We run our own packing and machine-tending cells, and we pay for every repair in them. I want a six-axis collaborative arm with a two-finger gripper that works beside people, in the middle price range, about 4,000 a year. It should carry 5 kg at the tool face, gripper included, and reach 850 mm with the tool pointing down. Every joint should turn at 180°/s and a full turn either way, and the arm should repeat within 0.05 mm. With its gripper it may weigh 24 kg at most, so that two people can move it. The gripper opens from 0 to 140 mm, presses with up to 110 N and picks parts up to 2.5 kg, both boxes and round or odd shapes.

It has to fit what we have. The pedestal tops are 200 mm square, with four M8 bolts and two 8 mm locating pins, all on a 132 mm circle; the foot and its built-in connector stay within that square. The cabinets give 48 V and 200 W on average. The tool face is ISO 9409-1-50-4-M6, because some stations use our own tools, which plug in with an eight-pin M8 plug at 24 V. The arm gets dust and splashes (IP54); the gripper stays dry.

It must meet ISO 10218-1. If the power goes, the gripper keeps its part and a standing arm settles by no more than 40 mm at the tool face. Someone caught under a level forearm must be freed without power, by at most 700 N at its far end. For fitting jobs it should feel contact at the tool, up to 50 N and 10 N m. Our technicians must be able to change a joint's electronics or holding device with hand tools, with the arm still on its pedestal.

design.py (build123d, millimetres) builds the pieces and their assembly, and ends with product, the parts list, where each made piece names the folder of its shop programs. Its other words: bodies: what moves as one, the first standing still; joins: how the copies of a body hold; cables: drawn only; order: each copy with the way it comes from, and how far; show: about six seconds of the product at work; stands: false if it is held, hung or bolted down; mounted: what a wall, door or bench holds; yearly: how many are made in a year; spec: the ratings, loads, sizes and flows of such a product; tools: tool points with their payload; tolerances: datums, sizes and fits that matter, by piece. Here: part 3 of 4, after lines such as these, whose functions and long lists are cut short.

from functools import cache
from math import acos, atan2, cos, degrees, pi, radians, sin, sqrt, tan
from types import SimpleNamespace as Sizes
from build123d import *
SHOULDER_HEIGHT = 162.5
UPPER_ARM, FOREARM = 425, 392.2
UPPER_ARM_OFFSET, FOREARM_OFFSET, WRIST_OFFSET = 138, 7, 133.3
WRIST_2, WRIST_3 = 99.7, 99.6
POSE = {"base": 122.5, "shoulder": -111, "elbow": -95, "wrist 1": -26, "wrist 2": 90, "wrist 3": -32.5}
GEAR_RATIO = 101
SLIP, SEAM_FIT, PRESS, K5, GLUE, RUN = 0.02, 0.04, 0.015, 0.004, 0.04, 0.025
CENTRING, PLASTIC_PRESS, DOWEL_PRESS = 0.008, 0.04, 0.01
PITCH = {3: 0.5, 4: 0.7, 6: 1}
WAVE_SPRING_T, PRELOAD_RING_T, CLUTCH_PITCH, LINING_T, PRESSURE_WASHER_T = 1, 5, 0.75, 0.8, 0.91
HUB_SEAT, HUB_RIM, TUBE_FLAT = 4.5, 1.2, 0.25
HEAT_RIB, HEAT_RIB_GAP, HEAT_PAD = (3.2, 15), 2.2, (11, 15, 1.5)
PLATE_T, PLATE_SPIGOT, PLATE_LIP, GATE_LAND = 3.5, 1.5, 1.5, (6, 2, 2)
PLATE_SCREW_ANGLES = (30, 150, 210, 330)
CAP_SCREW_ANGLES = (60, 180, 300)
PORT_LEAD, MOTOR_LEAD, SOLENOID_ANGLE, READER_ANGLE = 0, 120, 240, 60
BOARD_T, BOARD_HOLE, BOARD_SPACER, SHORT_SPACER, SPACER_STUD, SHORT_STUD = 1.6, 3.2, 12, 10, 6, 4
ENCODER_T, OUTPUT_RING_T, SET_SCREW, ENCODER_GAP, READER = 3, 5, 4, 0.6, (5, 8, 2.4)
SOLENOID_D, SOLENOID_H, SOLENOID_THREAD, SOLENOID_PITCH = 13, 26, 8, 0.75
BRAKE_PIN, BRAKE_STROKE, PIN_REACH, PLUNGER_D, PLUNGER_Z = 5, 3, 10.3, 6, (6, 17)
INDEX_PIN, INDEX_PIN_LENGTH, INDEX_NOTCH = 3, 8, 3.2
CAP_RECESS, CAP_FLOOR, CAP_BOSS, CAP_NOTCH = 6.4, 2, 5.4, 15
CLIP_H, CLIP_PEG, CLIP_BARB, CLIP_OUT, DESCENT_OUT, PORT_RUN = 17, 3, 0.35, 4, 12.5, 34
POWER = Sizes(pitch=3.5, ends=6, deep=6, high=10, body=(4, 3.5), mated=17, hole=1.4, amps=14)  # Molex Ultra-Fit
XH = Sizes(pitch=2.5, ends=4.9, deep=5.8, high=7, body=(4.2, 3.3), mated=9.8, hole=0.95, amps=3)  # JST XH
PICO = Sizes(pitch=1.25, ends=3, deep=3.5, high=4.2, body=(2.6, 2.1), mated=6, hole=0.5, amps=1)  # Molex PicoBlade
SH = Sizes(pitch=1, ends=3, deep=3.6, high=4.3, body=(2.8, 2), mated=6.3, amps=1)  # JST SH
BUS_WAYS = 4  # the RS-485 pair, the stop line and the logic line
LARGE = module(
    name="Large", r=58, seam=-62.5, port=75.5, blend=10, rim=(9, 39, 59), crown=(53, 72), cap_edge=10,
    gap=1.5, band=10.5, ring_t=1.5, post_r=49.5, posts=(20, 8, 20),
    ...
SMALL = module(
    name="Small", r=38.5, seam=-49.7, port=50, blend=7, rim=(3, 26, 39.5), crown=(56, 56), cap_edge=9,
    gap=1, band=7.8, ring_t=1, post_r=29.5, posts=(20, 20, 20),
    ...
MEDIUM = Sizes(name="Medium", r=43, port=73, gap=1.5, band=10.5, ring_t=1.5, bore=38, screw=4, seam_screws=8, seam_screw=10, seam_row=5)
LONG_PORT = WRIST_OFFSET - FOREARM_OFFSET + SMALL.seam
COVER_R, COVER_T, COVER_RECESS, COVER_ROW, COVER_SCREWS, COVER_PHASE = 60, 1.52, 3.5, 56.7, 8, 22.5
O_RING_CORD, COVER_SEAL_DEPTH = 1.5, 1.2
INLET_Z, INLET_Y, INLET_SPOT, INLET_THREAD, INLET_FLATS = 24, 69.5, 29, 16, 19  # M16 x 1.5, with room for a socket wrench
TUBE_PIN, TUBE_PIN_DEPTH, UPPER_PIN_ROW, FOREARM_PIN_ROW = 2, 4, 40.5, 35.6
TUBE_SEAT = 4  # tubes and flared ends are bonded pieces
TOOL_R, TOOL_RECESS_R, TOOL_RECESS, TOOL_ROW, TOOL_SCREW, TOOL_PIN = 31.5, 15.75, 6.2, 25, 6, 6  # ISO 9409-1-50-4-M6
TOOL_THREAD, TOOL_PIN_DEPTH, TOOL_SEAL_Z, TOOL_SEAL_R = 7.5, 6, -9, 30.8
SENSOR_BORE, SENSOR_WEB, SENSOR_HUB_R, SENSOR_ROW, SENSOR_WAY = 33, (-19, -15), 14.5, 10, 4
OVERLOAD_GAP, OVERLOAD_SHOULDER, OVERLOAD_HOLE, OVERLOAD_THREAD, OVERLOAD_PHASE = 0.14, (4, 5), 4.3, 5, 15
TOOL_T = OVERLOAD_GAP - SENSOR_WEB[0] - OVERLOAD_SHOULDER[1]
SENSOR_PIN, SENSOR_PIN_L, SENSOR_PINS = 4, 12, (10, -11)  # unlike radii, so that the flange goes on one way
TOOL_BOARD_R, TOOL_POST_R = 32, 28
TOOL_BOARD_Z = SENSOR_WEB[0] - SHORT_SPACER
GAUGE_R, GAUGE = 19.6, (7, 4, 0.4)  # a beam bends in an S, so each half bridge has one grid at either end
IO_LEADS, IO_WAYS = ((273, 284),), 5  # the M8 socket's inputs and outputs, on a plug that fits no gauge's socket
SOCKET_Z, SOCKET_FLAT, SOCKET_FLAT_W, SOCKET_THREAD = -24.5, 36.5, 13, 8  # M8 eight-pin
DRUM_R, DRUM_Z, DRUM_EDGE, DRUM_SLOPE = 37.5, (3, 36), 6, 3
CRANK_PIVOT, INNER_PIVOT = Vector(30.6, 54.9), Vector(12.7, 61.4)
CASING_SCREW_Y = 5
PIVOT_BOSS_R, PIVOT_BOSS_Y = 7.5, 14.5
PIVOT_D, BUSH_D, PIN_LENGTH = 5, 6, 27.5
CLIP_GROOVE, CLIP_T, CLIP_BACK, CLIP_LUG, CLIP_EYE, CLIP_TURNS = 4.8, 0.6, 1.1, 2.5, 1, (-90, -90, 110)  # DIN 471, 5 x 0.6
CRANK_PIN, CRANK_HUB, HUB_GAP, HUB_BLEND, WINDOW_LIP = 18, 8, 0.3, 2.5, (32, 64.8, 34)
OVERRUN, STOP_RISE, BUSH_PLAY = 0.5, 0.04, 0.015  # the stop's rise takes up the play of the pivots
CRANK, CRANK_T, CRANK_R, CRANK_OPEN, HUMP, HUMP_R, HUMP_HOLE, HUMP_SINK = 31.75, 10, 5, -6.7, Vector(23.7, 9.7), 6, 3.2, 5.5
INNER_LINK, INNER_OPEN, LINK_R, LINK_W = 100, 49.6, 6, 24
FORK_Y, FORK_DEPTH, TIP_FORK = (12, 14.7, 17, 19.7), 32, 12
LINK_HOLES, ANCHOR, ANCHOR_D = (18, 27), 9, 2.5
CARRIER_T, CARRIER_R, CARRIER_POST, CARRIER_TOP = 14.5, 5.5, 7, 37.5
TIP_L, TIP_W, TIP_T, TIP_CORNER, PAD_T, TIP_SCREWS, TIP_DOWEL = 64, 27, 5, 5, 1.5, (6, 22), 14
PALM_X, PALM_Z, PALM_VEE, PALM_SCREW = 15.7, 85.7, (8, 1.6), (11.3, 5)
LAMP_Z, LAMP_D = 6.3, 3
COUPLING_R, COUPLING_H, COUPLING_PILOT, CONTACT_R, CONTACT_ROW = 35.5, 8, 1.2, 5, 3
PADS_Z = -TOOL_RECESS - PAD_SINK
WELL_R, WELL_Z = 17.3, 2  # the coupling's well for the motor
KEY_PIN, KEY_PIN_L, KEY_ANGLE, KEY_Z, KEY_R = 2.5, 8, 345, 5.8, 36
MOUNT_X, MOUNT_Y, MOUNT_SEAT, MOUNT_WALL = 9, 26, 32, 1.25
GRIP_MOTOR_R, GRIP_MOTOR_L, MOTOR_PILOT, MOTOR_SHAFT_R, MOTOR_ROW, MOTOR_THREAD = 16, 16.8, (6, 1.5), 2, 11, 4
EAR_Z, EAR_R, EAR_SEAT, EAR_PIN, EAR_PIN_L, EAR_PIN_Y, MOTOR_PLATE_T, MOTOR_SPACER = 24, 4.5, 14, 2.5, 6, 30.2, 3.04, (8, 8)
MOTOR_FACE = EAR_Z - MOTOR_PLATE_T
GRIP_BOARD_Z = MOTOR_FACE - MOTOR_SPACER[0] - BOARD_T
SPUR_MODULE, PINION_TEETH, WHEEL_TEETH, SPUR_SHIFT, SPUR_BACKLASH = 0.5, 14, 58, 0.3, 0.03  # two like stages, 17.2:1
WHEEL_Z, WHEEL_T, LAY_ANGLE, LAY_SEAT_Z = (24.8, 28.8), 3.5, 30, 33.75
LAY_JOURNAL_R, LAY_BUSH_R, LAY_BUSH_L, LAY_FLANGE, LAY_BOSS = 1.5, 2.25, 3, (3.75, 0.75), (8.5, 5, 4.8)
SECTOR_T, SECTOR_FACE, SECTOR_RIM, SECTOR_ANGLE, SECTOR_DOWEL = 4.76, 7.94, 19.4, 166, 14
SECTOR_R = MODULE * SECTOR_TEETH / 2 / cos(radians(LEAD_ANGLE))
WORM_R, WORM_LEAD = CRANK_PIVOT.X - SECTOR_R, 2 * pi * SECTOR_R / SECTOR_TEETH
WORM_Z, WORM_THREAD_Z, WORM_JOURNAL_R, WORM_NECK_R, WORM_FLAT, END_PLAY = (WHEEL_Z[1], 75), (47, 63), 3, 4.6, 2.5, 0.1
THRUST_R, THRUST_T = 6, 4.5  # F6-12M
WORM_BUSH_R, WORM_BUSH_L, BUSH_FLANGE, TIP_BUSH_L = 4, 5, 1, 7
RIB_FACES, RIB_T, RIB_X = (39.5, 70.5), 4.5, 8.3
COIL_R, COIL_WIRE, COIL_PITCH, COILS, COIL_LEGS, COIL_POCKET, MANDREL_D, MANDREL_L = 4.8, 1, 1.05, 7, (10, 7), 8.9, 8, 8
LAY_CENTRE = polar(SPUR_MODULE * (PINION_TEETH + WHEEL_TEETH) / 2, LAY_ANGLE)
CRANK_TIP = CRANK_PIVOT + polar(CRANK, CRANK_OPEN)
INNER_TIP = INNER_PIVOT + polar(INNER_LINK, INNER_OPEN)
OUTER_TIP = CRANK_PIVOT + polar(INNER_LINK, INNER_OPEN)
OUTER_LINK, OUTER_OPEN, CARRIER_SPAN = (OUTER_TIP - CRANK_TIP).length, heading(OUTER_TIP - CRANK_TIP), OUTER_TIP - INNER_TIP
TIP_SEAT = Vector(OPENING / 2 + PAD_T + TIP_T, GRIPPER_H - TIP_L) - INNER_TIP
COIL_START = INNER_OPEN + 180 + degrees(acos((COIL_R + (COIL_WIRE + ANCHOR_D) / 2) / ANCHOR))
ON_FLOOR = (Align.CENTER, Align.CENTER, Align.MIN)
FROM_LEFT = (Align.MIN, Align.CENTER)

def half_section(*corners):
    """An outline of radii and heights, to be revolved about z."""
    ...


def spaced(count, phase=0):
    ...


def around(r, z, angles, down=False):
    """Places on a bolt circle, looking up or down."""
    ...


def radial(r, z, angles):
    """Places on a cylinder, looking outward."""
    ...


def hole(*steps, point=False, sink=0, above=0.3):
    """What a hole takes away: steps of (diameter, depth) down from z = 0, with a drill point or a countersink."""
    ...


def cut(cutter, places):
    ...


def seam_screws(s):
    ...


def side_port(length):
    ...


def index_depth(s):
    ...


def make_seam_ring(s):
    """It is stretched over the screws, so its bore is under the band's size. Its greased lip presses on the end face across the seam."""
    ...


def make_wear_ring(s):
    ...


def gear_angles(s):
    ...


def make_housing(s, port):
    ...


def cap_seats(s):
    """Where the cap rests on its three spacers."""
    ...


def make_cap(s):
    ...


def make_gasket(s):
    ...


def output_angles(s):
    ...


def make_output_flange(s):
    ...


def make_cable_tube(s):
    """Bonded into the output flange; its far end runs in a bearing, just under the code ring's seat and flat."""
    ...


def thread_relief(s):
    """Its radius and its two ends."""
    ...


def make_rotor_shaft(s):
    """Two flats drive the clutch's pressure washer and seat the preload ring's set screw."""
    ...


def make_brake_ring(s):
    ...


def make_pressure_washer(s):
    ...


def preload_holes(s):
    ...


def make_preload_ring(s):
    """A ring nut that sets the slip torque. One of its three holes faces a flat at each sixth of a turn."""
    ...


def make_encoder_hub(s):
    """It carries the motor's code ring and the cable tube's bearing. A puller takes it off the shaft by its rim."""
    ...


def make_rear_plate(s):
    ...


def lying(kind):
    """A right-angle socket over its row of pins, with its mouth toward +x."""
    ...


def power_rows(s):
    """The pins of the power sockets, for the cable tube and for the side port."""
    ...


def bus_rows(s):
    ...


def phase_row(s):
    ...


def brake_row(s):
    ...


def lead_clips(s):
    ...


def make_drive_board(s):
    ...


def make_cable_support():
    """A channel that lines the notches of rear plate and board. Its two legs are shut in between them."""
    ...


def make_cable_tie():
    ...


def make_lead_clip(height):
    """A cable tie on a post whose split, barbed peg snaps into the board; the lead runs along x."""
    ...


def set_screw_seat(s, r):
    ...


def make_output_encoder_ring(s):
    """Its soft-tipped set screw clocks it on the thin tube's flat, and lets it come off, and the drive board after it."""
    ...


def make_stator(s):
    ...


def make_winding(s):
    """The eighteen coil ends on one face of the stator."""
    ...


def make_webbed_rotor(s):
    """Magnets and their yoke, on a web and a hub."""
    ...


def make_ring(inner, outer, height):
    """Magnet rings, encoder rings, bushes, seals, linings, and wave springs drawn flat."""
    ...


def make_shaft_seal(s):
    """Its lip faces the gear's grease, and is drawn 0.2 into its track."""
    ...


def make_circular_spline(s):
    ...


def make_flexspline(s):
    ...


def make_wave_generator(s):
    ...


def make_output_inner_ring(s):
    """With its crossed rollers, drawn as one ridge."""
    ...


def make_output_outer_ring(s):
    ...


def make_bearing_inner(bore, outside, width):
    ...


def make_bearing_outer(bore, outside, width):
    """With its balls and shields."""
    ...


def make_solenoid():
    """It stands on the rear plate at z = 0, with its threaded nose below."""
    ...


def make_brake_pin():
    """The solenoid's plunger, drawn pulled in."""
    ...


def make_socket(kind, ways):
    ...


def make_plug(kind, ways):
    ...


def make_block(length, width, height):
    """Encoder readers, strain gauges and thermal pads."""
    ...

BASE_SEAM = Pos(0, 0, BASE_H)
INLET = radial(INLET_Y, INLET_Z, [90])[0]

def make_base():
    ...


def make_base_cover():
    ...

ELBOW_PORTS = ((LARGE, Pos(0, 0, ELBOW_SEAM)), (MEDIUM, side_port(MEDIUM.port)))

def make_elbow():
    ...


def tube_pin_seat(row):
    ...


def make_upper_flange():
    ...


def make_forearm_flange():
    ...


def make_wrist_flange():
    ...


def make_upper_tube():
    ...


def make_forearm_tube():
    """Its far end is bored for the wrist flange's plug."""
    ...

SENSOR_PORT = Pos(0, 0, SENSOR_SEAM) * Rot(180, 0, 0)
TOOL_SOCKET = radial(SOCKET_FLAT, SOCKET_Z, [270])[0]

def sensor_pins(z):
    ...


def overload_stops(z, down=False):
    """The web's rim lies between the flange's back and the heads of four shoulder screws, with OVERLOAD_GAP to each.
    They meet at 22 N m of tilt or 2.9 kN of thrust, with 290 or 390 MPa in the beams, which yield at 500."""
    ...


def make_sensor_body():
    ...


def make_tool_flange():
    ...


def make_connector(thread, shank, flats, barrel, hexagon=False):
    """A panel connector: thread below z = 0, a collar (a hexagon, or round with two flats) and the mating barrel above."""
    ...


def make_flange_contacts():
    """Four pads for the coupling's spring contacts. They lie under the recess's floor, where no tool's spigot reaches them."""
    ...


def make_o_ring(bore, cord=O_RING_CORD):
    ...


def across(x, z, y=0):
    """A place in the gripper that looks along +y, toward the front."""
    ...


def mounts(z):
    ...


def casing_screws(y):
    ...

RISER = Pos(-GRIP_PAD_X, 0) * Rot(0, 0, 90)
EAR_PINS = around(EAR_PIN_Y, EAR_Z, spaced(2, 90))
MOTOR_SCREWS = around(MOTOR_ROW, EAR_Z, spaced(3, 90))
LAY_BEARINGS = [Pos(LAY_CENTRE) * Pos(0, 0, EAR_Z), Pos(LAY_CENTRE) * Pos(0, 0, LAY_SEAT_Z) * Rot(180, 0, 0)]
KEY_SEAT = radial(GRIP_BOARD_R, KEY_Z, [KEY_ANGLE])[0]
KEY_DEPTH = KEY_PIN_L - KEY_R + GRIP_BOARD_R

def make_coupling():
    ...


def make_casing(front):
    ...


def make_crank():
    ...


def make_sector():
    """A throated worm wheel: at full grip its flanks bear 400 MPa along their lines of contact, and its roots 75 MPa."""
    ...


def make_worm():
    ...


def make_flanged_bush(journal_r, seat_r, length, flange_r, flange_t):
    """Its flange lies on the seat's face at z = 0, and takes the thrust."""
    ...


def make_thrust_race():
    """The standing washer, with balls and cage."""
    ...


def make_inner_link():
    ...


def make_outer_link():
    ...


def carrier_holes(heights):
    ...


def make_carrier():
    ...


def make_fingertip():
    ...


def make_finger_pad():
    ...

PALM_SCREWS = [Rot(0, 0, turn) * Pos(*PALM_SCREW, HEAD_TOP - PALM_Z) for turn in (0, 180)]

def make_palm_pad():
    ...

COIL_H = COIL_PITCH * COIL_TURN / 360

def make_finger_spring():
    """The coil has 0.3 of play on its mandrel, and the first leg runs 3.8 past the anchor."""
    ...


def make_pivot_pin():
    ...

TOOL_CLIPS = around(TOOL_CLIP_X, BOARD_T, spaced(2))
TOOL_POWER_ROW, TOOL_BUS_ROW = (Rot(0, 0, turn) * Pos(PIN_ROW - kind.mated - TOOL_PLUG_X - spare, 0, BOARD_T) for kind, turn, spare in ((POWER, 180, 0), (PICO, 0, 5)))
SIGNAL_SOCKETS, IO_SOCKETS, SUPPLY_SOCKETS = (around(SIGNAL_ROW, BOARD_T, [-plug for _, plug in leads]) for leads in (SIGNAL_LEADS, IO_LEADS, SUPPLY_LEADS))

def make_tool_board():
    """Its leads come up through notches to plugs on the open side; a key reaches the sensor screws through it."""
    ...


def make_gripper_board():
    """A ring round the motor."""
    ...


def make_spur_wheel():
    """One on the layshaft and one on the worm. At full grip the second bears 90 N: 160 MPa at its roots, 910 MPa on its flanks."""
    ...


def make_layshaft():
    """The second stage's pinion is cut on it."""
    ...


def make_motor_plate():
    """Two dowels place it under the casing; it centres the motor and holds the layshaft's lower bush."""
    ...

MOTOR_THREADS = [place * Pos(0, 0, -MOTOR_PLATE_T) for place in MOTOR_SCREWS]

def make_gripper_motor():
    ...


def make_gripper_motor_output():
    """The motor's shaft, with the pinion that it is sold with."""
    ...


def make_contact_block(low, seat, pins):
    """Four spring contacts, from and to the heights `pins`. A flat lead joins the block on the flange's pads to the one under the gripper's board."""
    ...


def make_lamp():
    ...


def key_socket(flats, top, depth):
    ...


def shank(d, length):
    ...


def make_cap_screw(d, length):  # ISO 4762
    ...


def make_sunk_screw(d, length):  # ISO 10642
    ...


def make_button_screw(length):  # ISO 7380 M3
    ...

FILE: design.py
def make_set_screw():  # ISO 4026 M3
    with BuildPart() as screw:
        revolve(half_section(*shank(3, SET_SCREW), (1.5, 0), (0, 0)), Axis.Z)
        key_socket(1.5, 0, 2)
    return screw.part


def make_shoulder_screw(d, shoulder, thread, length, head):
    r, top = d / 2 - 0.01, shoulder + head
    with BuildPart() as screw:
        revolve(half_section(*shank(thread, length), (thread / 2, 0), (r, 0), (r, shoulder), (d / 2 + 1.25, shoulder), (d / 2 + 1.25, top, -0.3), (0, top)), Axis.Z)
        key_socket(d / 2, top, 0.4 * d)
    return screw.part


def make_dowel(d, length):  # ISO 2338
    with BuildPart() as dowel:
        Cylinder(d / 2, length, align=ON_FLOOR)
        chamfer(dowel.edges().filter_by(GeomType.CIRCLE), 0.1 * d)
    return dowel.part


def make_spacer(length, stud=SPACER_STUD):
    """An M3 hexagon spacer, stud below and thread above."""
    with BuildPart() as spacer:
        with BuildSketch():
            RegularPolygon(2.5, 6, major_radius=False)
        extrude(amount=length)
        revolve(half_section(*shank(3, stud), (1.5, 0), (0, 0)), Axis.Z)
        cut(hole((3, SPACER_STUD + 1)), [Pos(0, 0, length)])
    return spacer.part


def make_clip():  # DIN 471
    r, slit = CLIP_GROOVE / 2, 0.4
    with BuildPart() as clip:
        with BuildSketch():
            with Locations((-slit / 2, 0)):
                Circle(r + CLIP_BACK - slit / 2)
            RectangleRounded(r + CLIP_LUG, 4 * CLIP_EYE, CLIP_EYE, align=FROM_LEFT)
            Circle(r, mode=Mode.SUBTRACT)
            Rectangle(2 * CLIP_GROOVE, slit, align=FROM_LEFT, mode=Mode.SUBTRACT)
            with Locations([(r + CLIP_LUG - CLIP_EYE, side * (CLIP_EYE + slit / 4)) for side in (1, -1)]):
                Circle(CLIP_EYE / 2, mode=Mode.SUBTRACT)
        extrude(amount=CLIP_T)
    return clip.part


BASE_JOINT = Pos(0, 0, SHOULDER_HEIGHT) * Rot(0, 0, POSE["base"])
SHOULDER_JOINT = BASE_JOINT * side_port(UPPER_ARM_OFFSET) * Rot(0, 0, POSE["shoulder"] + 270)
ELBOW_JOINT = SHOULDER_JOINT * Pos(UPPER_ARM, 0, 0) * Rot(0, 0, 180)
ELBOW = ELBOW_JOINT * Pos(0, 0, FOREARM_OFFSET - UPPER_ARM_OFFSET) * Rot(0, 0, POSE["elbow"] + 180)
WRIST_1_JOINT = ELBOW * Pos(FOREARM, 0, 0) * Rot(0, 180, 0)
WRIST_2_JOINT = WRIST_1_JOINT * Rot(0, 0, POSE["wrist 1"] + 180) * Pos(0, 0, FOREARM_OFFSET - WRIST_OFFSET) * Rot(0, -90, 0)
WRIST_3_JOINT = WRIST_2_JOINT * Rot(0, 0, POSE["wrist 2"]) * Pos(0, 0, -WRIST_2) * Rot(0, -90, 0)
TOOL = WRIST_3_JOINT * Rot(0, 0, POSE["wrist 3"]) * Pos(0, 0, -WRIST_3) * Rot(180, 0, 0)
FLIP = Rot(180, 0, 0)


def joint(number, name, size, at, body, seam, output_body):
    """One module: `at` places its housing and `out` its output; k counts the modules of its size."""
    return Sizes(number=number, k=number % 3, name=name, s=size, at=at, body=body, seam=seam, out=seam * Pos(0, 0, -size.seam), output_body=output_body,
                 solenoid=at * around(size.brake_r, size.plate_top, [SOLENOID_ANGLE])[0])


def meshing(turn, teeth, toward, other_teeth):
    """The turn of the gear that stands in the direction `toward` from one turned by `turn`."""
    return toward + 180 + (180 - (turn - toward) * teeth) / other_teeth


JOINTS = [
    joint(0, "base", LARGE, BASE_JOINT, "shoulder link", BASE_SEAM, "base"),
    joint(1, "shoulder", LARGE, SHOULDER_JOINT, "upper arm", BASE_JOINT * side_port(LARGE.port), "shoulder link"),
    joint(2, "elbow", LARGE, ELBOW_JOINT, "upper arm", ELBOW * ELBOW_PORTS[0][1], "forearm"),
    joint(3, "wrist 1", SMALL, WRIST_1_JOINT, "forearm", WRIST_2_JOINT * side_port(LONG_PORT), "wrist 1 link"),
    joint(4, "wrist 2", SMALL, WRIST_2_JOINT, "wrist 1 link", WRIST_3_JOINT * side_port(SMALL.port), "wrist 2 link"),
    joint(5, "wrist 3", SMALL, WRIST_3_JOINT, "wrist 2 link", TOOL * SENSOR_PORT, "hand"),
]
TUBE_SEAMS = [
    Sizes(s=LARGE, k=3, seam=SHOULDER_JOINT * side_port(LARGE.port), output_body="upper arm"),
    Sizes(s=LARGE, k=4, seam=ELBOW_JOINT * side_port(LARGE.port), output_body="upper arm"),
    Sizes(s=MEDIUM, k=0, seam=ELBOW * side_port(MEDIUM.port), output_body="forearm"),
    Sizes(s=SMALL, k=3, seam=WRIST_1_JOINT * side_port(SMALL.port), output_body="forearm"),
]
SEAMS = JOINTS + TUBE_SEAMS

FINGERS = [TOOL * Rot(0, 0, turn) * Rot(90, 0, 0) for turn in (0, 180)]
CRANKS = [f * Pos(CRANK_PIVOT) * Rot(0, 0, CRANK_OPEN) for f in FINGERS]
INNER_LINKS = [f * Pos(INNER_PIVOT) * Rot(0, 0, INNER_OPEN) for f in FINGERS]

CARRIERS = [f * Pos(INNER_TIP) for f in FINGERS]
FINGERTIPS = [c * Plane(TIP_SEAT, x_dir=(0, 1, 0), z_dir=(-1, 0, 0)).location for c in CARRIERS]
COILS_AT = [c * Pos(0, 0, -COIL_H / 2) * Rot(0, 0, COIL_START) for c in CARRIERS]
PINS = [f * Pos(pivot) * Rot(0, 0, turn) for f in FINGERS for pivot, turn in zip((CRANK_TIP, OUTER_TIP, INNER_TIP), CLIP_TURNS)]
MESH_Z = CRANK_PIVOT.Y + SECTOR_R * radians(180 - CRANK_OPEN - SECTOR_ANGLE) - WORM_LEAD / 4
WORM_TURN = -360 * (MESH_Z - WORM_THREAD_Z[0]) / WORM_LEAD
LAY_TURN = meshing(WORM_TURN, WHEEL_TEETH, LAY_ANGLE, PINION_TEETH)
MOTOR_TURN = meshing(LAY_TURN, WHEEL_TEETH, LAY_ANGLE + 180, PINION_TEETH)
WORM = TOOL * Rot(0, 0, WORM_TURN)
LAYSHAFT = TOOL * Pos(LAY_CENTRE) * Rot(0, 0, LAY_TURN)
WORM_BEARINGS = [TOOL * Pos(0, 0, RIB_FACES[0]), TOOL * Pos(0, 0, RIB_FACES[1]) * FLIP]
TOOL_BOARD = TOOL * Pos(0, 0, TOOL_BOARD_Z) * FLIP
TOOL_POWER, TOOL_BUS = TOOL_BOARD * TOOL_POWER_ROW * lying(POWER), TOOL_BOARD * TOOL_BUS_ROW * lying(PICO)
TUBE_PINS = [j.seam * tube_pin_seat(row) for j, row in zip(TUBE_SEAMS, (UPPER_PIN_ROW, UPPER_PIN_ROW, FOREARM_PIN_ROW, FOREARM_PIN_ROW))]


def power_sockets(s):
    return [row * lying(POWER) for row in power_rows(s)]


def phase_socket(s):
    return phase_row(s) * lying(POWER) if s.phase is POWER else phase_row(s)


def lift(z):
    return [Pos(0, 0, z)]


def in_housings(s, piece, places=lift(0)):
    return [j.at * place * piece for j in JOINTS if j.s is s for place in places]


def on_outputs(s, piece, places=lift(0)):
    return [j.out * place * piece for j in JOINTS if j.s is s for place in places]


def at_seams(s, piece, places=lift(0)):
    return [j.seam * place * piece for j in SEAMS if j.s is s for place in places]


def at_each(frames, piece, places=lift(0)):
    return [frame * place * piece for frame in frames for place in places]


if __name__ == "__main__":
    L, S = LARGE, SMALL
    solenoids = [j.solenoid for j in JOINTS]
    ears = [Pos(0, y, MOTOR_FACE) * FLIP for y in (MOUNT_Y, -MOUNT_Y)]
    tool_posts = around(TOOL_POST_R, SENSOR_WEB[0], CAP_SCREW_ANGLES, down=True)
    board_screws = [p * Pos(0, 0, height + BOARD_T) for posts, height in ((tool_posts, SHORT_SPACER), (ears, MOTOR_SPACER[0])) for p in posts]
    board_posts = [j.at * p for j in JOINTS for p in around(j.s.post_r, j.s.plate_top, CAP_SCREW_ANGLES)]
    bus_sockets = [j.at * row for j in JOINTS for row in bus_rows(j.s)]
    readers = [j.at * around(j.s.encoder_r - 2, z, [READER_ANGLE], down)[0] for j in JOINTS for z, down in ((j.s.board_z, True), (j.s.board_top, False))]
    index_pins = [j.seam * radial(j.s.bore - index_depth(j.s), -j.s.seam_row, [0])[0] for j in SEAMS]
    assembly = Compound(children=[
        Location() * make_base(),  # Base-1
        Pos(0, 0, COVER_RECESS - COVER_T) * make_base_cover(),  # Base cover-1
        Pos(0, 0, COVER_RECESS + COVER_SEAL_DEPTH / 2) * make_o_ring(2 * L.bore),  # Cover O-ring-1
        *at_each(around(COVER_ROW, COVER_RECESS - COVER_T, spaced(COVER_SCREWS, COVER_PHASE), down=True), make_button_screw(8)),  # Cover screw
        INLET * make_connector(INLET_THREAD, 12, INLET_FLATS, 14, hexagon=True),  # Base connector-1

        *in_housings(L, make_housing(L, L.port)),  # Large housing
        *in_housings(L, make_cap(L)),  # Large cap
        *in_housings(L, make_gasket(L)),  # Large gasket
        *in_housings(L, make_stator(L), lift(L.stack_z)),  # Large stator
        *in_housings(L, make_winding(L), [Pos(0, 0, L.stack_top), Pos(0, 0, L.stack_z) * FLIP]),  # Large winding
        *in_housings(L, make_webbed_rotor(L), lift(L.stack_z - 1)),  # Large rotor
        *in_housings(L, make_rotor_shaft(L)),  # Large rotor shaft
        *in_housings(L, make_bearing_inner(*L.bearing), lift(L.front_z) + lift(L.rear_z)),  # Large bearing inner ring
        *in_housings(L, make_bearing_outer(*L.bearing), lift(L.front_z) + lift(L.rear_z)),  # Large bearing outer ring
        *in_housings(L, make_ring(L.spring_r, L.seat_r - 0.1, WAVE_SPRING_T + 0.2), lift(L.front_z - WAVE_SPRING_T)),  # Large bearing spring
        *in_housings(L, make_brake_ring(L), around(0, L.brake_z, [SOLENOID_ANGLE])),  # Large brake ring
        *in_housings(L, make_ring(L.shaft_r + 0.2, L.clutch_r, L.clutch_spring), lift(L.collar_z)),  # Large clutch spring
        *in_housings(L, make_pressure_washer(L), lift(L.washer_z)),  # Large pressure washer
        *in_housings(L, make_ring(L.shaft_r + 0.1, L.lining_r, LINING_T), lift(L.brake_z - LINING_T) + lift(L.nut_z - LINING_T)),  # Large clutch lining
        *in_housings(L, make_preload_ring(L), lift(L.nut_z)),  # Large preload ring
        *in_housings(L, make_rear_plate(L)),  # Large rear plate
        *in_housings(L, make_cap_screw(L.screw, L.seam_screw), around(L.plate_row, L.plate_top, PLATE_SCREW_ANGLES)),  # Large plate screw
        *in_housings(L, make_flexspline(L)),  # Large flexspline
        *in_housings(L, make_wave_generator(L)),  # Large wave generator
        *on_outputs(L, make_circular_spline(L)),  # Large circular spline
        *on_outputs(L, make_output_inner_ring(L)),  # Large crossed roller inner ring
        *in_housings(L, make_output_outer_ring(L)),  # Large crossed roller outer ring
        *in_housings(L, make_ring(L.race_r - RUN, L.race_r + 2, 2.5), lift(L.race_z)),  # Large lip seal
        *in_housings(L, make_cap_screw(L.screw, L.gear_screw), around(L.gear_row, L.race_z, gear_angles(L), down=True)),  # Large gear screw
        *on_outputs(L, make_output_flange(L)),  # Large output flange
        *on_outputs(L, make_cap_screw(L.screw, L.output_screw), around(L.output_row, L.flange_z + L.screw + 0.2, output_angles(L), down=True)),  # Large output screw
        *on_outputs(L, make_cable_tube(L)),  # Large cable tube
        *on_outputs(L, make_wear_ring(L), lift(L.seam)),  # Large wear ring
        *on_outputs(L, make_shaft_seal(L), lift(L.spline_z - L.seal[1])),  # Large shaft seal
        *in_housings(L, make_encoder_hub(L)),  # Large encoder hub
        *on_outputs(L, make_bearing_inner(*L.tube_bearing), lift(L.tube_bearing_z)),  # Large tube bearing inner ring
        *in_housings(L, make_bearing_outer(*L.tube_bearing), lift(L.tube_bearing_z)),  # Large tube bearing outer ring
        *in_housings(L, make_ring(L.hub_r, L.encoder_r, ENCODER_T), lift(L.motor_ring_z)),  # Large motor encoder ring
        *on_outputs(L, make_output_encoder_ring(L)),  # Large output encoder ring
        *in_housings(L, make_block(*HEAT_PAD), around(sum(L.heat_ribs) / 2, L.board_z - HEAT_RIB_GAP, [MOTOR_LEAD])),  # Thermal pad
        *in_housings(L, make_drive_board(L), lift(L.board_z)),  # Large drive board
        *in_housings(L, make_socket(POWER, 2), power_sockets(L)),  # Large link socket
        *in_housings(L, make_plug(POWER, 2), power_sockets(L)),  # Large link plug
        *in_housings(L, make_socket(L.phase, 3), [phase_socket(L)]),  # Large phase socket
        *in_housings(L, make_plug(L.phase, 3), [phase_socket(L)]),  # Large phase plug
        *in_housings(L, make_spacer(L.posts[0]), around(L.post_r, L.board_top, CAP_SCREW_ANGLES[::2])),  # Long cap spacer
        *in_housings(L, make_spacer(L.posts[1]), around(L.post_r, L.board_top, CAP_SCREW_ANGLES[1:2])),  # Short cap spacer
        *at_seams(L, make_seam_ring(L)),  # Large seam ring
        *at_seams(L, make_sunk_screw(L.screw, L.seam_screw), seam_screws(L)),  # Large seam screw

        *at_each([WRIST_1_JOINT, WRIST_3_JOINT], make_housing(S, S.port)),  # Small housing
        WRIST_2_JOINT * make_housing(S, LONG_PORT),  # Long housing-1
        *in_housings(S, make_cap(S)),  # Small cap
        *in_housings(S, make_gasket(S)),  # Small gasket
        *in_housings(S, make_stator(S), lift(S.stack_z)),  # Small stator
        *in_housings(S, make_winding(S), [Pos(0, 0, S.stack_top), Pos(0, 0, S.stack_z) * FLIP]),  # Small winding
        *in_housings(S, make_ring(S.shaft_r + GLUE, S.air_r, S.stack + 2), lift(S.stack_z - 1)),  # Small rotor
        *in_housings(S, make_rotor_shaft(S)),  # Small rotor shaft
        *in_housings(S, make_bearing_inner(*S.bearing), lift(S.front_z) + lift(S.rear_z)),  # Small bearing inner ring
        *in_housings(S, make_bearing_outer(*S.bearing), lift(S.front_z) + lift(S.rear_z)),  # Small bearing outer ring
        *in_housings(S, make_ring(S.spring_r, S.seat_r - 0.1, WAVE_SPRING_T + 0.2), lift(S.front_z - WAVE_SPRING_T)),  # Small bearing spring
        *in_housings(S, make_brake_ring(S), around(0, S.brake_z, [SOLENOID_ANGLE])),  # Small brake ring
        *in_housings(S, make_ring(S.shaft_r + 0.2, S.clutch_r, S.clutch_spring), lift(S.collar_z)),  # Small clutch spring
        *in_housings(S, make_pressure_washer(S), lift(S.washer_z)),  # Small pressure washer
        *in_housings(S, make_ring(S.shaft_r + 0.1, S.lining_r, LINING_T), lift(S.brake_z - LINING_T) + lift(S.nut_z - LINING_T)),  # Small clutch lining
        *in_housings(S, make_preload_ring(S), lift(S.nut_z)),  # Small preload ring
        *in_housings(S, make_rear_plate(S)),  # Small rear plate
        *in_housings(S, make_cap_screw(S.screw, S.seam_screw), around(S.plate_row, S.plate_top, PLATE_SCREW_ANGLES)),  # Small plate screw
        *in_housings(S, make_flexspline(S)),  # Small flexspline
        *in_housings(S, make_wave_generator(S)),  # Small wave generator
        *on_outputs(S, make_circular_spline(S)),  # Small circular spline
        *on_outputs(S, make_output_inner_ring(S)),  # Small crossed roller inner ring
        *in_housings(S, make_output_outer_ring(S)),  # Small crossed roller outer ring
        *in_housings(S, make_ring(S.race_r - RUN, S.race_r + 2, 2.5), lift(S.race_z)),  # Small lip seal
        *in_housings(S, make_cap_screw(S.screw, S.gear_screw), around(S.gear_row, S.race_z, gear_angles(S), down=True)),  # Small gear screw
        *on_outputs(S, make_output_flange(S)),  # Small output flange
        *on_outputs(S, make_cap_screw(S.screw, S.output_screw), around(S.output_row, S.flange_z + S.screw + 0.2, output_angles(S), down=True)),  # Small output screw
        *on_outputs(S, make_cable_tube(S)),  # Small cable tube
        *on_outputs(S, make_wear_ring(S), lift(S.seam)),  # Small wear ring
        *on_outputs(S, make_shaft_seal(S), lift(S.spline_z - S.seal[1])),  # Small shaft seal
        *in_housings(S, make_encoder_hub(S)),  # Small encoder hub
        *on_outputs(S, make_bearing_inner(*S.tube_bearing), lift(S.tube_bearing_z)),  # Small tube bearing inner ring
        *in_housings(S, make_bearing_outer(*S.tube_bearing), lift(S.tube_bearing_z)),  # Small tube bearing outer ring
        *in_housings(S, make_ring(S.hub_r, S.encoder_r, ENCODER_T), lift(S.motor_ring_z)),  # Small motor encoder ring
        *on_outputs(S, make_output_encoder_ring(S)),  # Small output encoder ring
        *in_housings(S, make_drive_board(S), lift(S.board_z)),  # Small drive board
        *at_each([j.at * p for j in JOINTS[3:] for p in power_sockets(S)] + [TOOL_POWER], make_socket(POWER, 2)),  # Small link socket
        *in_housings(S, make_plug(POWER, 2), power_sockets(S)),  # Small link plug
        *in_housings(S, make_socket(S.phase, 3), [phase_socket(S)]),  # Small phase socket
        *in_housings(S, make_plug(S.phase, 3), [phase_socket(S)]),  # Small phase plug
        *in_housings(S, make_spacer(S.posts[0]), around(S.post_r, S.board_top, CAP_SCREW_ANGLES)),  # Small cap spacer
        *at_seams(S, make_seam_ring(S)),  # Small seam ring
        *at_seams(S, make_sunk_screw(S.screw, S.seam_screw), seam_screws(S)),  # Small seam screw

        *at_each(solenoids, make_solenoid()),  # Brake solenoid
        *at_each(solenoids, make_brake_pin()),  # Brake pin
        *at_each(solenoids, make_ring(1.3, 1.6, SOLENOID_H - 1 - PLUNGER_Z[1]), lift(PLUNGER_Z[1])),  # Brake pin spring
        *at_each([j.at * brake_row(j.s) for j in JOINTS], make_socket(XH, 2)),  # Brake socket
        *at_each([j.at * brake_row(j.s) for j in JOINTS], make_plug(XH, 2)),  # Brake plug
        *at_each(bus_sockets, make_socket(PICO, BUS_WAYS)),  # Bus socket
        *at_each(bus_sockets + [TOOL_BUS], make_plug(PICO, BUS_WAYS)),  # Bus plug
        *at_each([j.at * p for j in JOINTS for p in lead_clips(j.s)], make_lead_clip(CLIP_H)),  # Lead clip
        *at_each([j.at * radial(j.s.flat + SET_SCREW, j.s.nut_z + PRELOAD_RING_T / 2, [0])[0] for j in JOINTS], make_set_screw()),  # Clutch set screw
        *at_each(readers, make_block(*READER)),  # Encoder reader
        *at_each([j.out * set_screw_seat(j.s, j.s.ring_seat_r - TUBE_FLAT + SET_SCREW) for j in JOINTS], make_set_screw()),  # Encoder set screw
        *at_each([j.at * Pos(j.s.drop_r, 0, j.s.plate_top) for j in JOINTS], make_cable_support()),  # Cable support
        *at_each([j.at * Pos(j.s.drop_r, 0, j.s.board_top) for j in JOINTS], make_cable_tie()),  # Cable tie
        *at_each(board_posts, make_spacer(BOARD_SPACER)),  # Board spacer
        *at_each([j.at * seat for j in JOINTS for seat in cap_seats(j.s)], make_button_screw(8), lift(CAP_FLOOR)),  # Cap screw
        *at_each(index_pins, make_dowel(INDEX_PIN, INDEX_PIN_LENGTH)),  # Index pin

        *at_each([j.seam for j in TUBE_SEAMS[:2]], make_upper_flange()),  # Upper arm flange
        TUBE_SEAMS[0].seam * Pos(0, 0, TUBE_SEAT) * make_upper_tube(),  # Upper arm tube-1
        ELBOW * make_elbow(),  # Elbow-1
        *at_seams(MEDIUM, make_seam_ring(MEDIUM)),  # Medium seam ring
        *at_seams(MEDIUM, make_sunk_screw(MEDIUM.screw, MEDIUM.seam_screw), seam_screws(MEDIUM)),  # Medium seam screw
        TUBE_SEAMS[2].seam * make_forearm_flange(),  # Forearm flange-1
        TUBE_SEAMS[2].seam * Pos(0, 0, TUBE_SEAT) * make_forearm_tube(),  # Forearm tube-1
        TUBE_SEAMS[3].seam * make_wrist_flange(),  # Wrist flange-1
        *at_each(TUBE_PINS, make_dowel(TUBE_PIN, 2 * TUBE_PIN_DEPTH), lift(-TUBE_PIN_DEPTH)),  # Tube pin

        TOOL * make_sensor_body(),  # Sensor body-1
        *at_each([TOOL], make_block(*GAUGE), around(GAUGE_R, SENSOR_WEB[0], spaced(4), down=True)),  # Strain gauge
        TOOL * make_tool_flange(),  # Tool flange-1
        TOOL * Pos(0, 0, TOOL_SEAL_Z) * make_o_ring(2 * TOOL_SEAL_R),  # Flange O-ring-1
        TOOL * make_flange_contacts(),  # Flange contacts-1
        *at_each([TOOL], make_dowel(SENSOR_PIN, SENSOR_PIN_L), sensor_pins(-TOOL_RECESS - SENSOR_PIN_L)),  # Sensor pin
        *at_each([TOOL], make_cap_screw(4, 12), around(SENSOR_ROW, SENSOR_WEB[0], spaced(4, 45), down=True)),  # Sensor screw
        *at_each([TOOL], make_shoulder_screw(*OVERLOAD_SHOULDER, 3, OVERLOAD_THREAD, 2), overload_stops(-TOOL_T, down=True)),  # Overload screw
        TOOL * TOOL_SOCKET * make_connector(SOCKET_THREAD, 3.5, 9, 9),  # Tool socket-1
        TOOL_BOARD * make_tool_board(),  # Tool board-1
        TOOL_POWER * make_plug(POWER, 2),  # Tool plug-1
        TOOL_BUS * make_socket(PICO, BUS_WAYS),  # Tool bus socket-1
        *at_each([TOOL_BOARD], make_lead_clip(POWER.deep / 2), TOOL_CLIPS),  # Tool lead clip
        *at_each([TOOL_BOARD], make_socket(SH, 4), SIGNAL_SOCKETS),  # Signal socket
        *at_each([TOOL_BOARD], make_plug(SH, 4), SIGNAL_SOCKETS),  # Signal plug
        *at_each([TOOL_BOARD], make_socket(SH, IO_WAYS), IO_SOCKETS),  # IO socket
        *at_each([TOOL_BOARD], make_plug(SH, IO_WAYS), IO_SOCKETS),  # IO plug
        *at_each([TOOL_BOARD], make_socket(SH, 6), SUPPLY_SOCKETS),  # Supply socket
        *at_each([TOOL_BOARD], make_plug(SH, 6), SUPPLY_SOCKETS),  # Supply plug
        *at_each([TOOL], make_spacer(SHORT_SPACER, SHORT_STUD), tool_posts),  # Short board spacer
        *at_each([TOOL], make_button_screw(6), board_screws),  # Board screw

        TOOL * make_coupling(),  # Coupling-1
        TOOL * Pos(0, -TOOL_ROW, 1 - TOOL_PIN_DEPTH) * make_dowel(TOOL_PIN, 12),  # Coupling pin-1
        TOOL * KEY_SEAT * Pos(0, 0, -KEY_DEPTH) * make_dowel(KEY_PIN, KEY_PIN_L),  # Key pin-1
        *at_each([TOOL], make_sunk_screw(TOOL_SCREW, 14), around(TOOL_ROW, COUPLING_H, spaced(4, 45))),  # Coupling screw
        TOOL * make_contact_block(PADS_Z + 1, WELL_Z, (PADS_Z, 0)),  # Contact block-1
        TOOL * RISER * make_contact_block(WELL_Z, COUPLING_H, (COUPLING_H, GRIP_BOARD_Z)),  # Board contacts-1
        TOOL * make_casing(front=True),  # Front casing-1
        TOOL * Rot(0, 0, 180) * make_casing(front=False),  # Rear casing-1
        *at_each([TOOL], make_cap_screw(3, 10), casing_screws(CASING_SCREW_Y)),  # Casing screw
        *at_each([TOOL], make_cap_screw(4, 30), mounts(MOUNT_SEAT)),  # Gripper screw
        TOOL * across(0, LAMP_Z, DRUM_R) * make_lamp(),  # Status light-1
        TOOL * Pos(0, 0, PALM_Z) * make_palm_pad(),  # Palm pad-1
        *at_each([TOOL * Pos(0, 0, PALM_Z)], make_sunk_screw(3, 8), PALM_SCREWS),  # Palm screw
        TOOL * Pos(0, 0, GRIP_BOARD_Z) * make_gripper_board(),  # Gripper board-1
        TOOL * make_gripper_motor(),  # Gripper motor-1
        TOOL * Rot(0, 0, MOTOR_TURN) * make_gripper_motor_output(),  # Gripper motor output-1
        TOOL * make_motor_plate(),  # Motor plate-1
        *at_each([TOOL], make_sunk_screw(3, 6), MOTOR_SCREWS),  # Motor screw
        *at_each([TOOL * p for p in EAR_PINS], make_dowel(EAR_PIN, EAR_PIN_L), lift(-EAR_PIN_L / 2)),  # Motor plate pin
        *at_each([TOOL], make_spacer(*MOTOR_SPACER), ears),  # Motor plate spacer
        LAYSHAFT * make_layshaft(),  # Layshaft-1
        *at_each([TOOL], make_flanged_bush(LAY_JOURNAL_R, LAY_BUSH_R, LAY_BUSH_L, *LAY_FLANGE), LAY_BEARINGS),  # Layshaft bush
        *at_each([shaft * Pos(0, 0, z) for shaft, z in zip((LAYSHAFT, WORM), WHEEL_Z)], make_spur_wheel()),  # Spur wheel
        WORM * make_worm(),  # Worm-1
        *at_each(WORM_BEARINGS, make_flanged_bush(WORM_JOURNAL_R, WORM_BUSH_R, WORM_BUSH_L, THRUST_R, BUSH_FLANGE)),  # Worm bush
        *at_each(WORM_BEARINGS, make_thrust_race(), lift(BUSH_FLANGE)),  # Thrust bearing race
        *at_each(WORM_BEARINGS, make_ring(WORM_JOURNAL_R, THRUST_R, THRUST_T / 3), lift(BUSH_FLANGE + 2 * THRUST_T / 3)),  # Thrust bearing washer
        *at_each(CRANKS, make_crank()),  # Crank
        *at_each([CRANKS[0] * Rot(0, 0, SECTOR_ANGLE), CRANKS[1] * Rot(0, 0, SECTOR_ANGLE) * FLIP], make_sector()),  # Sector
        *at_each(CRANKS, make_dowel(4, CRANK_T), around(SECTOR_DOWEL, -CRANK_T / 2, [SECTOR_ANGLE])),  # Sector pin
        *at_each(CRANKS, make_dowel(PIVOT_D, CRANK_PIN), lift(-CRANK_PIN / 2)),  # Crank axle
        *at_each(CRANKS + [c * Pos(CRANK, 0) for c in CRANKS] + [c * Pos(CARRIER_SPAN) for c in CARRIERS],
                 make_ring(PIVOT_D / 2 + BUSH_PLAY, BUSH_D / 2 + PLASTIC_PRESS, CRANK_T), lift(-CRANK_T / 2)),  # Long bush
        *at_each(CARRIERS, make_ring(PIVOT_D / 2 + BUSH_PLAY, BUSH_D / 2 + PLASTIC_PRESS, TIP_BUSH_L), lift(CARRIER_T / 2 - TIP_BUSH_L) + lift(-CARRIER_T / 2)),  # Tip bush
        *at_each(CARRIERS, make_ring(BUSH_D / 2 + BUSH_PLAY, MANDREL_D / 2, MANDREL_L), lift(-MANDREL_L / 2)),  # Spring mandrel
        *at_each(INNER_LINKS, make_inner_link()),  # Inner link
        *at_each(INNER_LINKS, make_ring(PIVOT_D / 2 + BUSH_PLAY, BUSH_D / 2 + PLASTIC_PRESS, FORK_Y[3] - FORK_Y[1]), lift(FORK_Y[1]) + lift(-FORK_Y[3])),  # Short bush
        *at_each(INNER_LINKS, make_shoulder_screw(PIVOT_D, FORK_Y[3] - PIVOT_BOSS_Y + 0.1, 4, 6, 1.3), [Pos(0, 0, PIVOT_BOSS_Y), FLIP * Pos(0, 0, PIVOT_BOSS_Y)]),  # Shoulder screw
        *at_each(INNER_LINKS, make_dowel(ANCHOR_D, LINK_W), [Pos(INNER_LINK - ANCHOR, 0, -LINK_W / 2)]),  # Spring anchor
        *at_each(FINGERS, make_outer_link(), [Pos(CRANK_TIP) * Rot(0, 0, OUTER_OPEN)]),  # Outer link
        *at_each(CARRIERS, make_carrier()),  # Tip carrier
        *at_each(COILS_AT, make_finger_spring()),  # Finger spring
        *at_each(PINS, make_pivot_pin()),  # Pivot pin
        *at_each(PINS, make_clip(), [Pos(0, 0, LINK_W / 2 + 0.05), FLIP * Pos(0, 0, LINK_W / 2 + 0.05)]),  # Pin clip
        *at_each(FINGERTIPS, make_fingertip()),  # Fingertip
        *at_each(FINGERTIPS, make_finger_pad()),  # Finger pad
        *at_each(FINGERTIPS, make_dowel(3, 8), [Pos(TIP_DOWEL, 0, -5)]),  # Tip pin
        *at_each(CARRIERS, make_cap_screw(3, 8), [p * Pos(0, 0, -3.2) for p in carrier_holes(TIP_SCREWS)]),  # Tip screw
    ])


# ================================================================ the product's lists
def point(place, x=0, y=0, z=0):
    return list((place * Pos(x, y, z)).position)


def way(place, x=0, y=0, z=1):
    return list(Vector(point(place, x, y, z)) - place.position)


def copies(piece, count=1, group=0):
    return [f"{piece}-{group * count + n + 1}" for n in range(count)]


def own(j, piece, count=1):
    """A joint's or seam's copies of a piece that comes in its size."""
    return copies(f"{j.s.name} {piece}", count, j.k)


def common(j, piece, count=1):
    """A joint's copies of a piece that all six share."""
    return copies(piece, count, j.number)


def housing_of(j):
    return own(j, "housing") if j.s is LARGE else [("Small housing-1", "Long housing-1", "Small housing-2")[j.k]]


def cap_spacers_of(j):
    return copies("Long cap spacer", 2, j.k) + copies("Short cap spacer", 1, j.k) if j.s is LARGE else own(j, "cap spacer", 3)


def sockets_of(j, kind="socket"):
    return own(j, f"link {kind}", 2) + own(j, f"phase {kind}") + common(j, f"Brake {kind}") + common(j, f"Bus {kind}", 2)


def thermal_pad_of(j):
    return common(j, "Thermal pad") if j.s.heat_ribs else []

def thread(d, pitch, place, length, male=False):
    return {"male": male, "d": d, "pitch": pitch, "from": point(place), "to": point(place, z=-length)}


def list_pieces():
    bar, strong, die_cast = "aluminium 6061-T6", "aluminium 7075-T6", "aluminium A380"
    grey, bright, black = "#cfcdca paint", "#e6e5e3 anodised aluminium", "black anodised"
    made = {
        "Base": (bar, bright), "Base cover": ("aluminium 5052-H32", "aluminium"), "Long housing": (die_cast, grey), "Elbow": ("aluminium A356", grey),
        "Upper arm flange": (bar, bright), "Upper arm tube": (bar, bright), "Forearm flange": (bar, bright), "Forearm tube": (bar, bright),
        "Wrist flange": (bar, bright), "Medium seam ring": ("rubber NBR", "black rubber"), "Cable support": ("PA6", "white plastic"),
        "Sensor body": (strong, bright), "Tool flange": (strong, bright), "Tool board": ("FR4", "green plastic"),
        "Coupling": (bar, black), "Front casing": (die_cast, "#2e2e30 paint"), "Rear casing": (die_cast, "#2e2e30 paint"),
        "Palm pad": ("TPU", "light grey plastic"), "Gripper board": ("FR4", "green plastic"), "Worm": ("alloy steel 42CrMo4", "steel"),
        "Sector": ("phosphor bronze", "bronze"), "Crank": (strong, bright), "Inner link": (bar, black), "Outer link": (bar, black),
        "Tip carrier": (strong, bright), "Fingertip": (strong, black), "Finger pad": ("silicone", "black rubber"),
        "Finger spring": ("spring steel", "steel"), "Pivot pin": ("stainless steel 303", "stainless steel"),
        "Motor plate": ("aluminium 5052-H32", "aluminium"), "Layshaft": ("alloy steel 42CrMo4", "steel"), "Spur wheel": ("alloy steel 42CrMo4", "blackened steel"),
    }
    solenoid = "tubular pull solenoid 13 x 26, 12 V, 8 W to pull in and 1 W to hold, 3 mm stroke, with hardened 5 mm pin and 0.4 N return spring"
    motor = "flat brushless motor 32 x 16.8 (3216 BXT H class) with Hall sensors and pinion, 20 W, 10000 rpm on 24 V, 0.038 N m rated, 0.081 N m at 4.5 A"
    thrust = "thrust ball bearing F6-12M, 6 x 12 x 4.5, 1590 N static"

    def connector(what, kind, ways):
        return f"keyed {what} {kind.pitch} mm, {ways}-way, {kind.amps} A", "white plastic", round(0.05 * kind.pitch ** 2 * ways, 1)

    bought = {  # name, finish, grams
        "Base connector": ("M16 sealed panel connector, 48 V 16 A power pair, bus pair, stop line, logic line and earthed shell", "steel", 30),
        "Tool socket": ("M8 eight-pin sealed panel connector 30 V 2 A", "steel", 4),
        "Tool plug": connector("latching plug", POWER, 2), "Tool bus socket": connector("right-angle header", PICO, BUS_WAYS),
        "Bus socket": connector("header", PICO, BUS_WAYS), "Bus plug": connector("plug", PICO, BUS_WAYS),
        "Signal socket": connector("header", SH, 4), "Signal plug": connector("plug", SH, 4),
        "IO socket": connector("header", SH, IO_WAYS), "IO plug": connector("plug", SH, IO_WAYS),
        "Supply socket": connector("header", SH, 6), "Supply plug": connector("plug", SH, 6),
        "Brake solenoid": (solenoid, "zinc steel", 21), "Brake pin": (solenoid, "steel", 5), "Brake pin spring": (solenoid, "steel", 0.1),
        "Brake socket": connector("header", XH, 2), "Brake plug": connector("plug", XH, 2),
        "Lead clip": ("nylon push-mount cable tie on a 15 mm stand-off", "black plastic", 0.3),
        "Tool lead clip": ("nylon push-mount cable tie 2.5 mm wide", "black plastic", 0.1),
        "Thermal pad": ("self-adhesive silicone thermal gap pad 1.5 mm, 3 W/m K", "grey rubber", 0.7),
        "Encoder reader": ("magnetic encoder read head 3.3 V, surface mount", "black plastic", 0.3),
        "Strain gauge": ("foil strain gauge for a double-bending beam, two 1 kilohm half bridges, grids 4.8 mm apart", "copper", 0.05),
        "Contact block": ("spring contact block with a locating peg and a flat lead, pins below, 4-way, 2 A", "black plastic", 1.1),
        "Board contacts": ("spring contact block with a locating peg and a flat lead, pins above, 4-way, 2 A", "black plastic", 0.9),
        "Status light": ("3 mm indicator LED, blue, 5 mA", "#cfe4ff plastic", 0.1),
        "Gripper motor": (motor, "steel", 63), "Gripper motor output": (motor, "steel", 3),
        "Thrust bearing race": (thrust, "steel", 1.3), "Thrust bearing washer": (thrust, "steel", 0.8),
        "Worm bush": ("polymer flanged bush 6 x 8 x 5, flange 12 x 1", "dark grey plastic", 0.25),
        "Layshaft bush": ("polymer flanged bush 3 x 4.5 x 3, flange 7.5 x 0.75", "dark grey plastic", 0.07),
        "Spring mandrel": ("polymer plain bush 6 x 8 x 8", "dark grey plastic", 0.25),
        "Tip bush": ("polymer plain bush 5 x 6 x 7", "dark grey plastic", 0.09),
        "Flange contacts": ("sealed contact pad insert with a locating peg and a ribbon lead, 4-way, 2 A", "black plastic", 0.9),
        "Cable tie": ("nylon cable tie 2.5 mm wide", "black plastic", 0.15),
        "Cap screw": ("M3 x 8 button head sealing screw, with an O-ring under its head", "stainless steel", 0.55),
        "Encoder set screw": ("M3 x 4 set screw with a soft nylon tip", "stainless steel", 0.15),
        "Long bush": ("polymer plain bush 5 x 6 x 10", "dark grey plastic", 0.13),
        "Short bush": ("polymer plain bush 5 x 6 x 5", "dark grey plastic", 0.07),
        "Pin clip": ("circlip DIN 471 for a 5 mm shaft, 0.6 thick", "blackened steel", 0.07),
        "Shoulder screw": ("low-head shoulder screw 5 x 5.3, M4", "stainless steel", 1.7),
        "Overload screw": ("precision low-head shoulder screw 4 x 5, M3, shoulder length within 0.02", "stainless steel", 1.3),
    }
    spacers = {"Board spacer": BOARD_SPACER, "Short board spacer": SHORT_SPACER, "Long cap spacer": LARGE.posts[0], "Short cap spacer": LARGE.posts[1],
               "Small cap spacer": SMALL.posts[0], "Motor plate spacer": MOTOR_SPACER[0]}
    bought |= {name: (f"hexagon spacer M3 x {length}, male and female", "brass", round(0.175 * length, 1)) for name, length in spacers.items()}
    standard = {
        "Cover screw": "ISO7380 M3x8", "Board screw": "ISO7380 M3x6", "Medium seam screw": "ISO10642 M4x10",
        "Sensor screw": "ISO4762 M4x12", "Coupling screw": "ISO10642 M6x14", "Casing screw": "ISO4762 M3x10", "Gripper screw": "ISO4762 M4x30",
        "Palm screw": "ISO10642 M3x8", "Tip screw": "ISO4762 M3x8", "Index pin": "ISO2338 3x8", "Tip pin": "ISO2338 3x8", "Coupling pin": "ISO2338 6x12",
        "Sector pin": "ISO2338 4x10", "Crank axle": "ISO2338 5x18", "Spring anchor": "ISO2338 2.5x24", "Flange O-ring": "ORING 61.6x1.5",
        "Cover O-ring": "ORING 106x1.5", "Clutch set screw": "ISO4026 M3x4", "Tube pin": "ISO2338 2x8", "Sensor pin": "ISO2338 4x12", "Key pin": "ISO2338 2.5x8",
        "Motor screw": "ISO10642 M3x6", "Motor plate pin": "ISO2338 2.5x6",
    }
    # Two dry linings at friction 0.35 under 125 and 34 N slip at 1.53 and 0.29 N m. Through a lossless gear they still hold the peak torque (155 and 29 N m), except at the elbow.
    # The elbow's preload ring is backed off half a turn, for 100 N, which holds 124 N m against a load of 45; it is drawn like the others.
    # The bearing springs outweigh the gears' thrust of 120 and 40 N at peak torque.
    clutch_springs = {"Large": "2 turns of 0.38 strip, 4.4 free, 125 N", "Small": "2 turns of 0.2 strip, 3.4 free, 34 N"}
    bearing_springs = {"Large": "0.7 thick, 2.2 free, 170 N", "Small": "0.4 thick, 2.1 free, 60 N"}
    for s, gear, torque, bearing, tube_bearing, grams in ((LARGE, 25, 1.7, 6805, 6703, (500, 55, 240, 150, 190, 205, 430, 460)),
                                                          (SMALL, 14, 0.4, 6803, 6701, (105, 18, 29, 50, 30, 50, 145, 173))):
        n = s.name
        made |= {
            f"{n} housing": (die_cast, grey), f"{n} cap": ("PC-ABS", "#b9d7e8 plastic"), f"{n} gasket": ("rubber NBR", "black rubber"),
            f"{n} rotor shaft": ("steel C45", "blackened steel"), f"{n} brake ring": ("spring steel", "blackened steel"),
            f"{n} preload ring": ("alloy steel 42CrMo4", "blackened steel"), f"{n} rear plate": (die_cast, "aluminium"),
            f"{n} output flange": (strong, bright), f"{n} cable tube": (bar, "aluminium"), f"{n} wear ring": ("acetal (POM)", "white plastic"),
            f"{n} drive board": ("FR4", "green plastic"), f"{n} seam ring": ("rubber NBR", "black rubber"),
            f"{n} pressure washer": ("spring steel", "blackened steel"), f"{n} encoder hub": ("free-cutting steel 11SMnPb30", "blackened steel"),
        }
        stator = f"frameless servo motor stator {2 * s.stator_r:g} x {s.stack}, 48 V, {torque} N m"
        reducer = f"strain wave reducer, high-torque hat type, size {gear}, {GEAR_RATIO}:1 at the circular spline, with crossed roller bearing and lip seal"
        parts = {"stator": (stator, "steel"), "winding": (stator, "copper"), "rotor": (f"frameless servo motor rotor, 16 poles, for the {2 * s.stator_r:g} stator", "blackened steel"),
                 **{part: (reducer, "steel") for part in ("flexspline", "wave generator", "circular spline", "crossed roller inner ring", "crossed roller outer ring")}}
        bought |= {f"{n} {part}": (*what, g) for (part, what), g in zip(parts.items(), grams)}
        thin = f"sealed thin ball bearing {tube_bearing}-2RS, {' x '.join(map(str, s.tube_bearing))}"
        bought |= {
            f"{n} lip seal": (reducer, "black rubber", 2),
            f"{n} shaft seal": (f"radial shaft seal {2 * s.track_r:g} x {2 * s.seal[0]:g} x {s.seal[1]}, NBR", "black rubber", 2),
            f"{n} tube bearing inner ring": (thin, "steel", 1.3), f"{n} tube bearing outer ring": (thin, "steel", 2.2),
            f"{n} bearing spring": (f"wave spring washer for a {s.bearing[1]} mm bore, 3 waves, {bearing_springs[n]} at {WAVE_SPRING_T} mm", "blackened steel", 1),
            f"{n} clutch spring": (f"nested wave spring for a {2 * s.shaft_r:g} mm shaft, 3 waves, {clutch_springs[n]} at {s.clutch_spring} mm", "blackened steel",
                                   2.3 if s is LARGE else 0.6),
            f"{n} clutch lining": (f"dry friction washer {2 * s.shaft_r:g} x {2 * s.lining_r:g} x {LINING_T}, resin-bonded", "brown plastic", 0.8),
            f"{n} link socket": connector("right-angle header", POWER, 2), f"{n} link plug": connector("latching plug", POWER, 2),
            f"{n} phase socket": connector("right-angle header" if s.phase is POWER else "header", s.phase, 3), f"{n} phase plug": connector("plug", s.phase, 3),
            f"{n} motor encoder ring": (f"single-turn absolute magnetic code ring {2 * s.encoder_r} mm", "blackened steel", 0.5 * s.encoder_r),
            f"{n} output encoder ring": (f"absolute magnetic code ring {2 * s.encoder_r} mm", "blackened steel", 0.8 * s.encoder_r),
        }
        standard |= {
            f"{n} bearing inner ring": f"BEARING {bearing}", f"{n} bearing outer ring": f"BEARING {bearing}",
            f"{n} plate screw": f"ISO4762 M{s.screw}x{s.seam_screw}", f"{n} gear screw": f"ISO4762 M{s.screw}x{s.gear_screw}",
            f"{n} output screw": f"ISO4762 M{s.screw}x{s.output_screw}", f"{n} seam screw": f"ISO10642 M{s.screw}x{s.seam_screw}",
        }
    pieces = {name: {"folder": name.lower().replace(" ", "_"), "material": material, "finish": finish} for name, (material, finish) in made.items()}
    pieces |= {name: {"bought": what, "finish": finish, "grams": grams} for name, (what, finish, grams) in bought.items()}
    pieces |= {name: {"bought": what} for name, what in standard.items()}
    for name, length in spacers.items():
        stud = {"Motor plate spacer": MOTOR_SPACER[1], "Short board spacer": SHORT_STUD}.get(name, SPACER_STUD)
        pieces[name]["threads"] = [thread(3, 0.5, Location(), stud, male=True), thread(3, 0.5, Pos(0, 0, length), SPACER_STUD + 1)]
    for name, d, pitch, length in (("Base connector", INLET_THREAD, 1.5, 12), ("Tool socket", SOCKET_THREAD, 1, 3.5),
                                   ("Brake solenoid", SOLENOID_THREAD, SOLENOID_PITCH, PLATE_T - 0.1), ("Shoulder screw", 4, 0.7, 6), ("Cap screw", 3, 0.5, 8),
                                   ("Encoder set screw", 3, 0.5, SET_SCREW), ("Overload screw", 3, 0.5, OVERLOAD_THREAD)):
        pieces[name]["threads"] = [thread(d, pitch, Location(), length, male=True)]
    for s in (LARGE, SMALL):
        pieces[f"{s.name} crossed roller inner ring"]["threads"] = [thread(s.screw, PITCH[s.screw], place, 2 * s.screw)
                                                                    for place in around(s.output_row, s.race_z, output_angles(s), down=True)]
        pieces[f"{s.name} output encoder ring"]["threads"] = [thread(3, 0.5, set_screw_seat(s, s.encoder_r), s.encoder_r - s.ring_seat_r + 0.2)]
        pieces[f"{s.name} rotor shaft"]["threads"] = [thread(s.clutch_thread, CLUTCH_PITCH, Pos(0, 0, s.rear_z), s.rear_z - thread_relief(s)[1][1], male=True)]
        pieces[f"{s.name} preload ring"]["threads"] = [thread(s.clutch_thread, CLUTCH_PITCH, Pos(0, 0, PRELOAD_RING_T), PRELOAD_RING_T),
                                                       *[thread(3, 0.5, place, s.lining_r - s.clutch_thread / 2) for place in preload_holes(s)]]
        pieces[f"{s.name} rear plate"]["threads"] = [thread(SOLENOID_THREAD, SOLENOID_PITCH, around(s.brake_r, s.plate_top, [SOLENOID_ANGLE])[0], PLATE_T),
                                                     *[thread(3, 0.5, place, PLATE_T) for place in around(s.post_r, s.plate_top, CAP_SCREW_ANGLES)]]
        pieces[f"{s.name} shaft seal"]["material"] = "rubber NBR"
        pieces[f"{s.name} clutch spring"]["material"] = "spring steel"
        pieces[f"{s.name} bearing spring"] |= {"material": "spring steel", "flexible": True}
    pieces["Gripper motor"]["threads"] = [thread(3, 0.5, place, MOTOR_THREAD) for place in MOTOR_THREADS]
    pieces["Finger spring"]["flexible"] = True
    pieces["Cable tie"] |= {"material": "PA6", "flexible": True}
    pieces["Pin clip"] |= {"material": "spring steel", "flexible": True}
    pieces["Lead clip"]["material"] = pieces["Tool lead clip"]["material"] = "PA6"
    pieces["Thermal pad"]["material"] = "silicone"
    return pieces
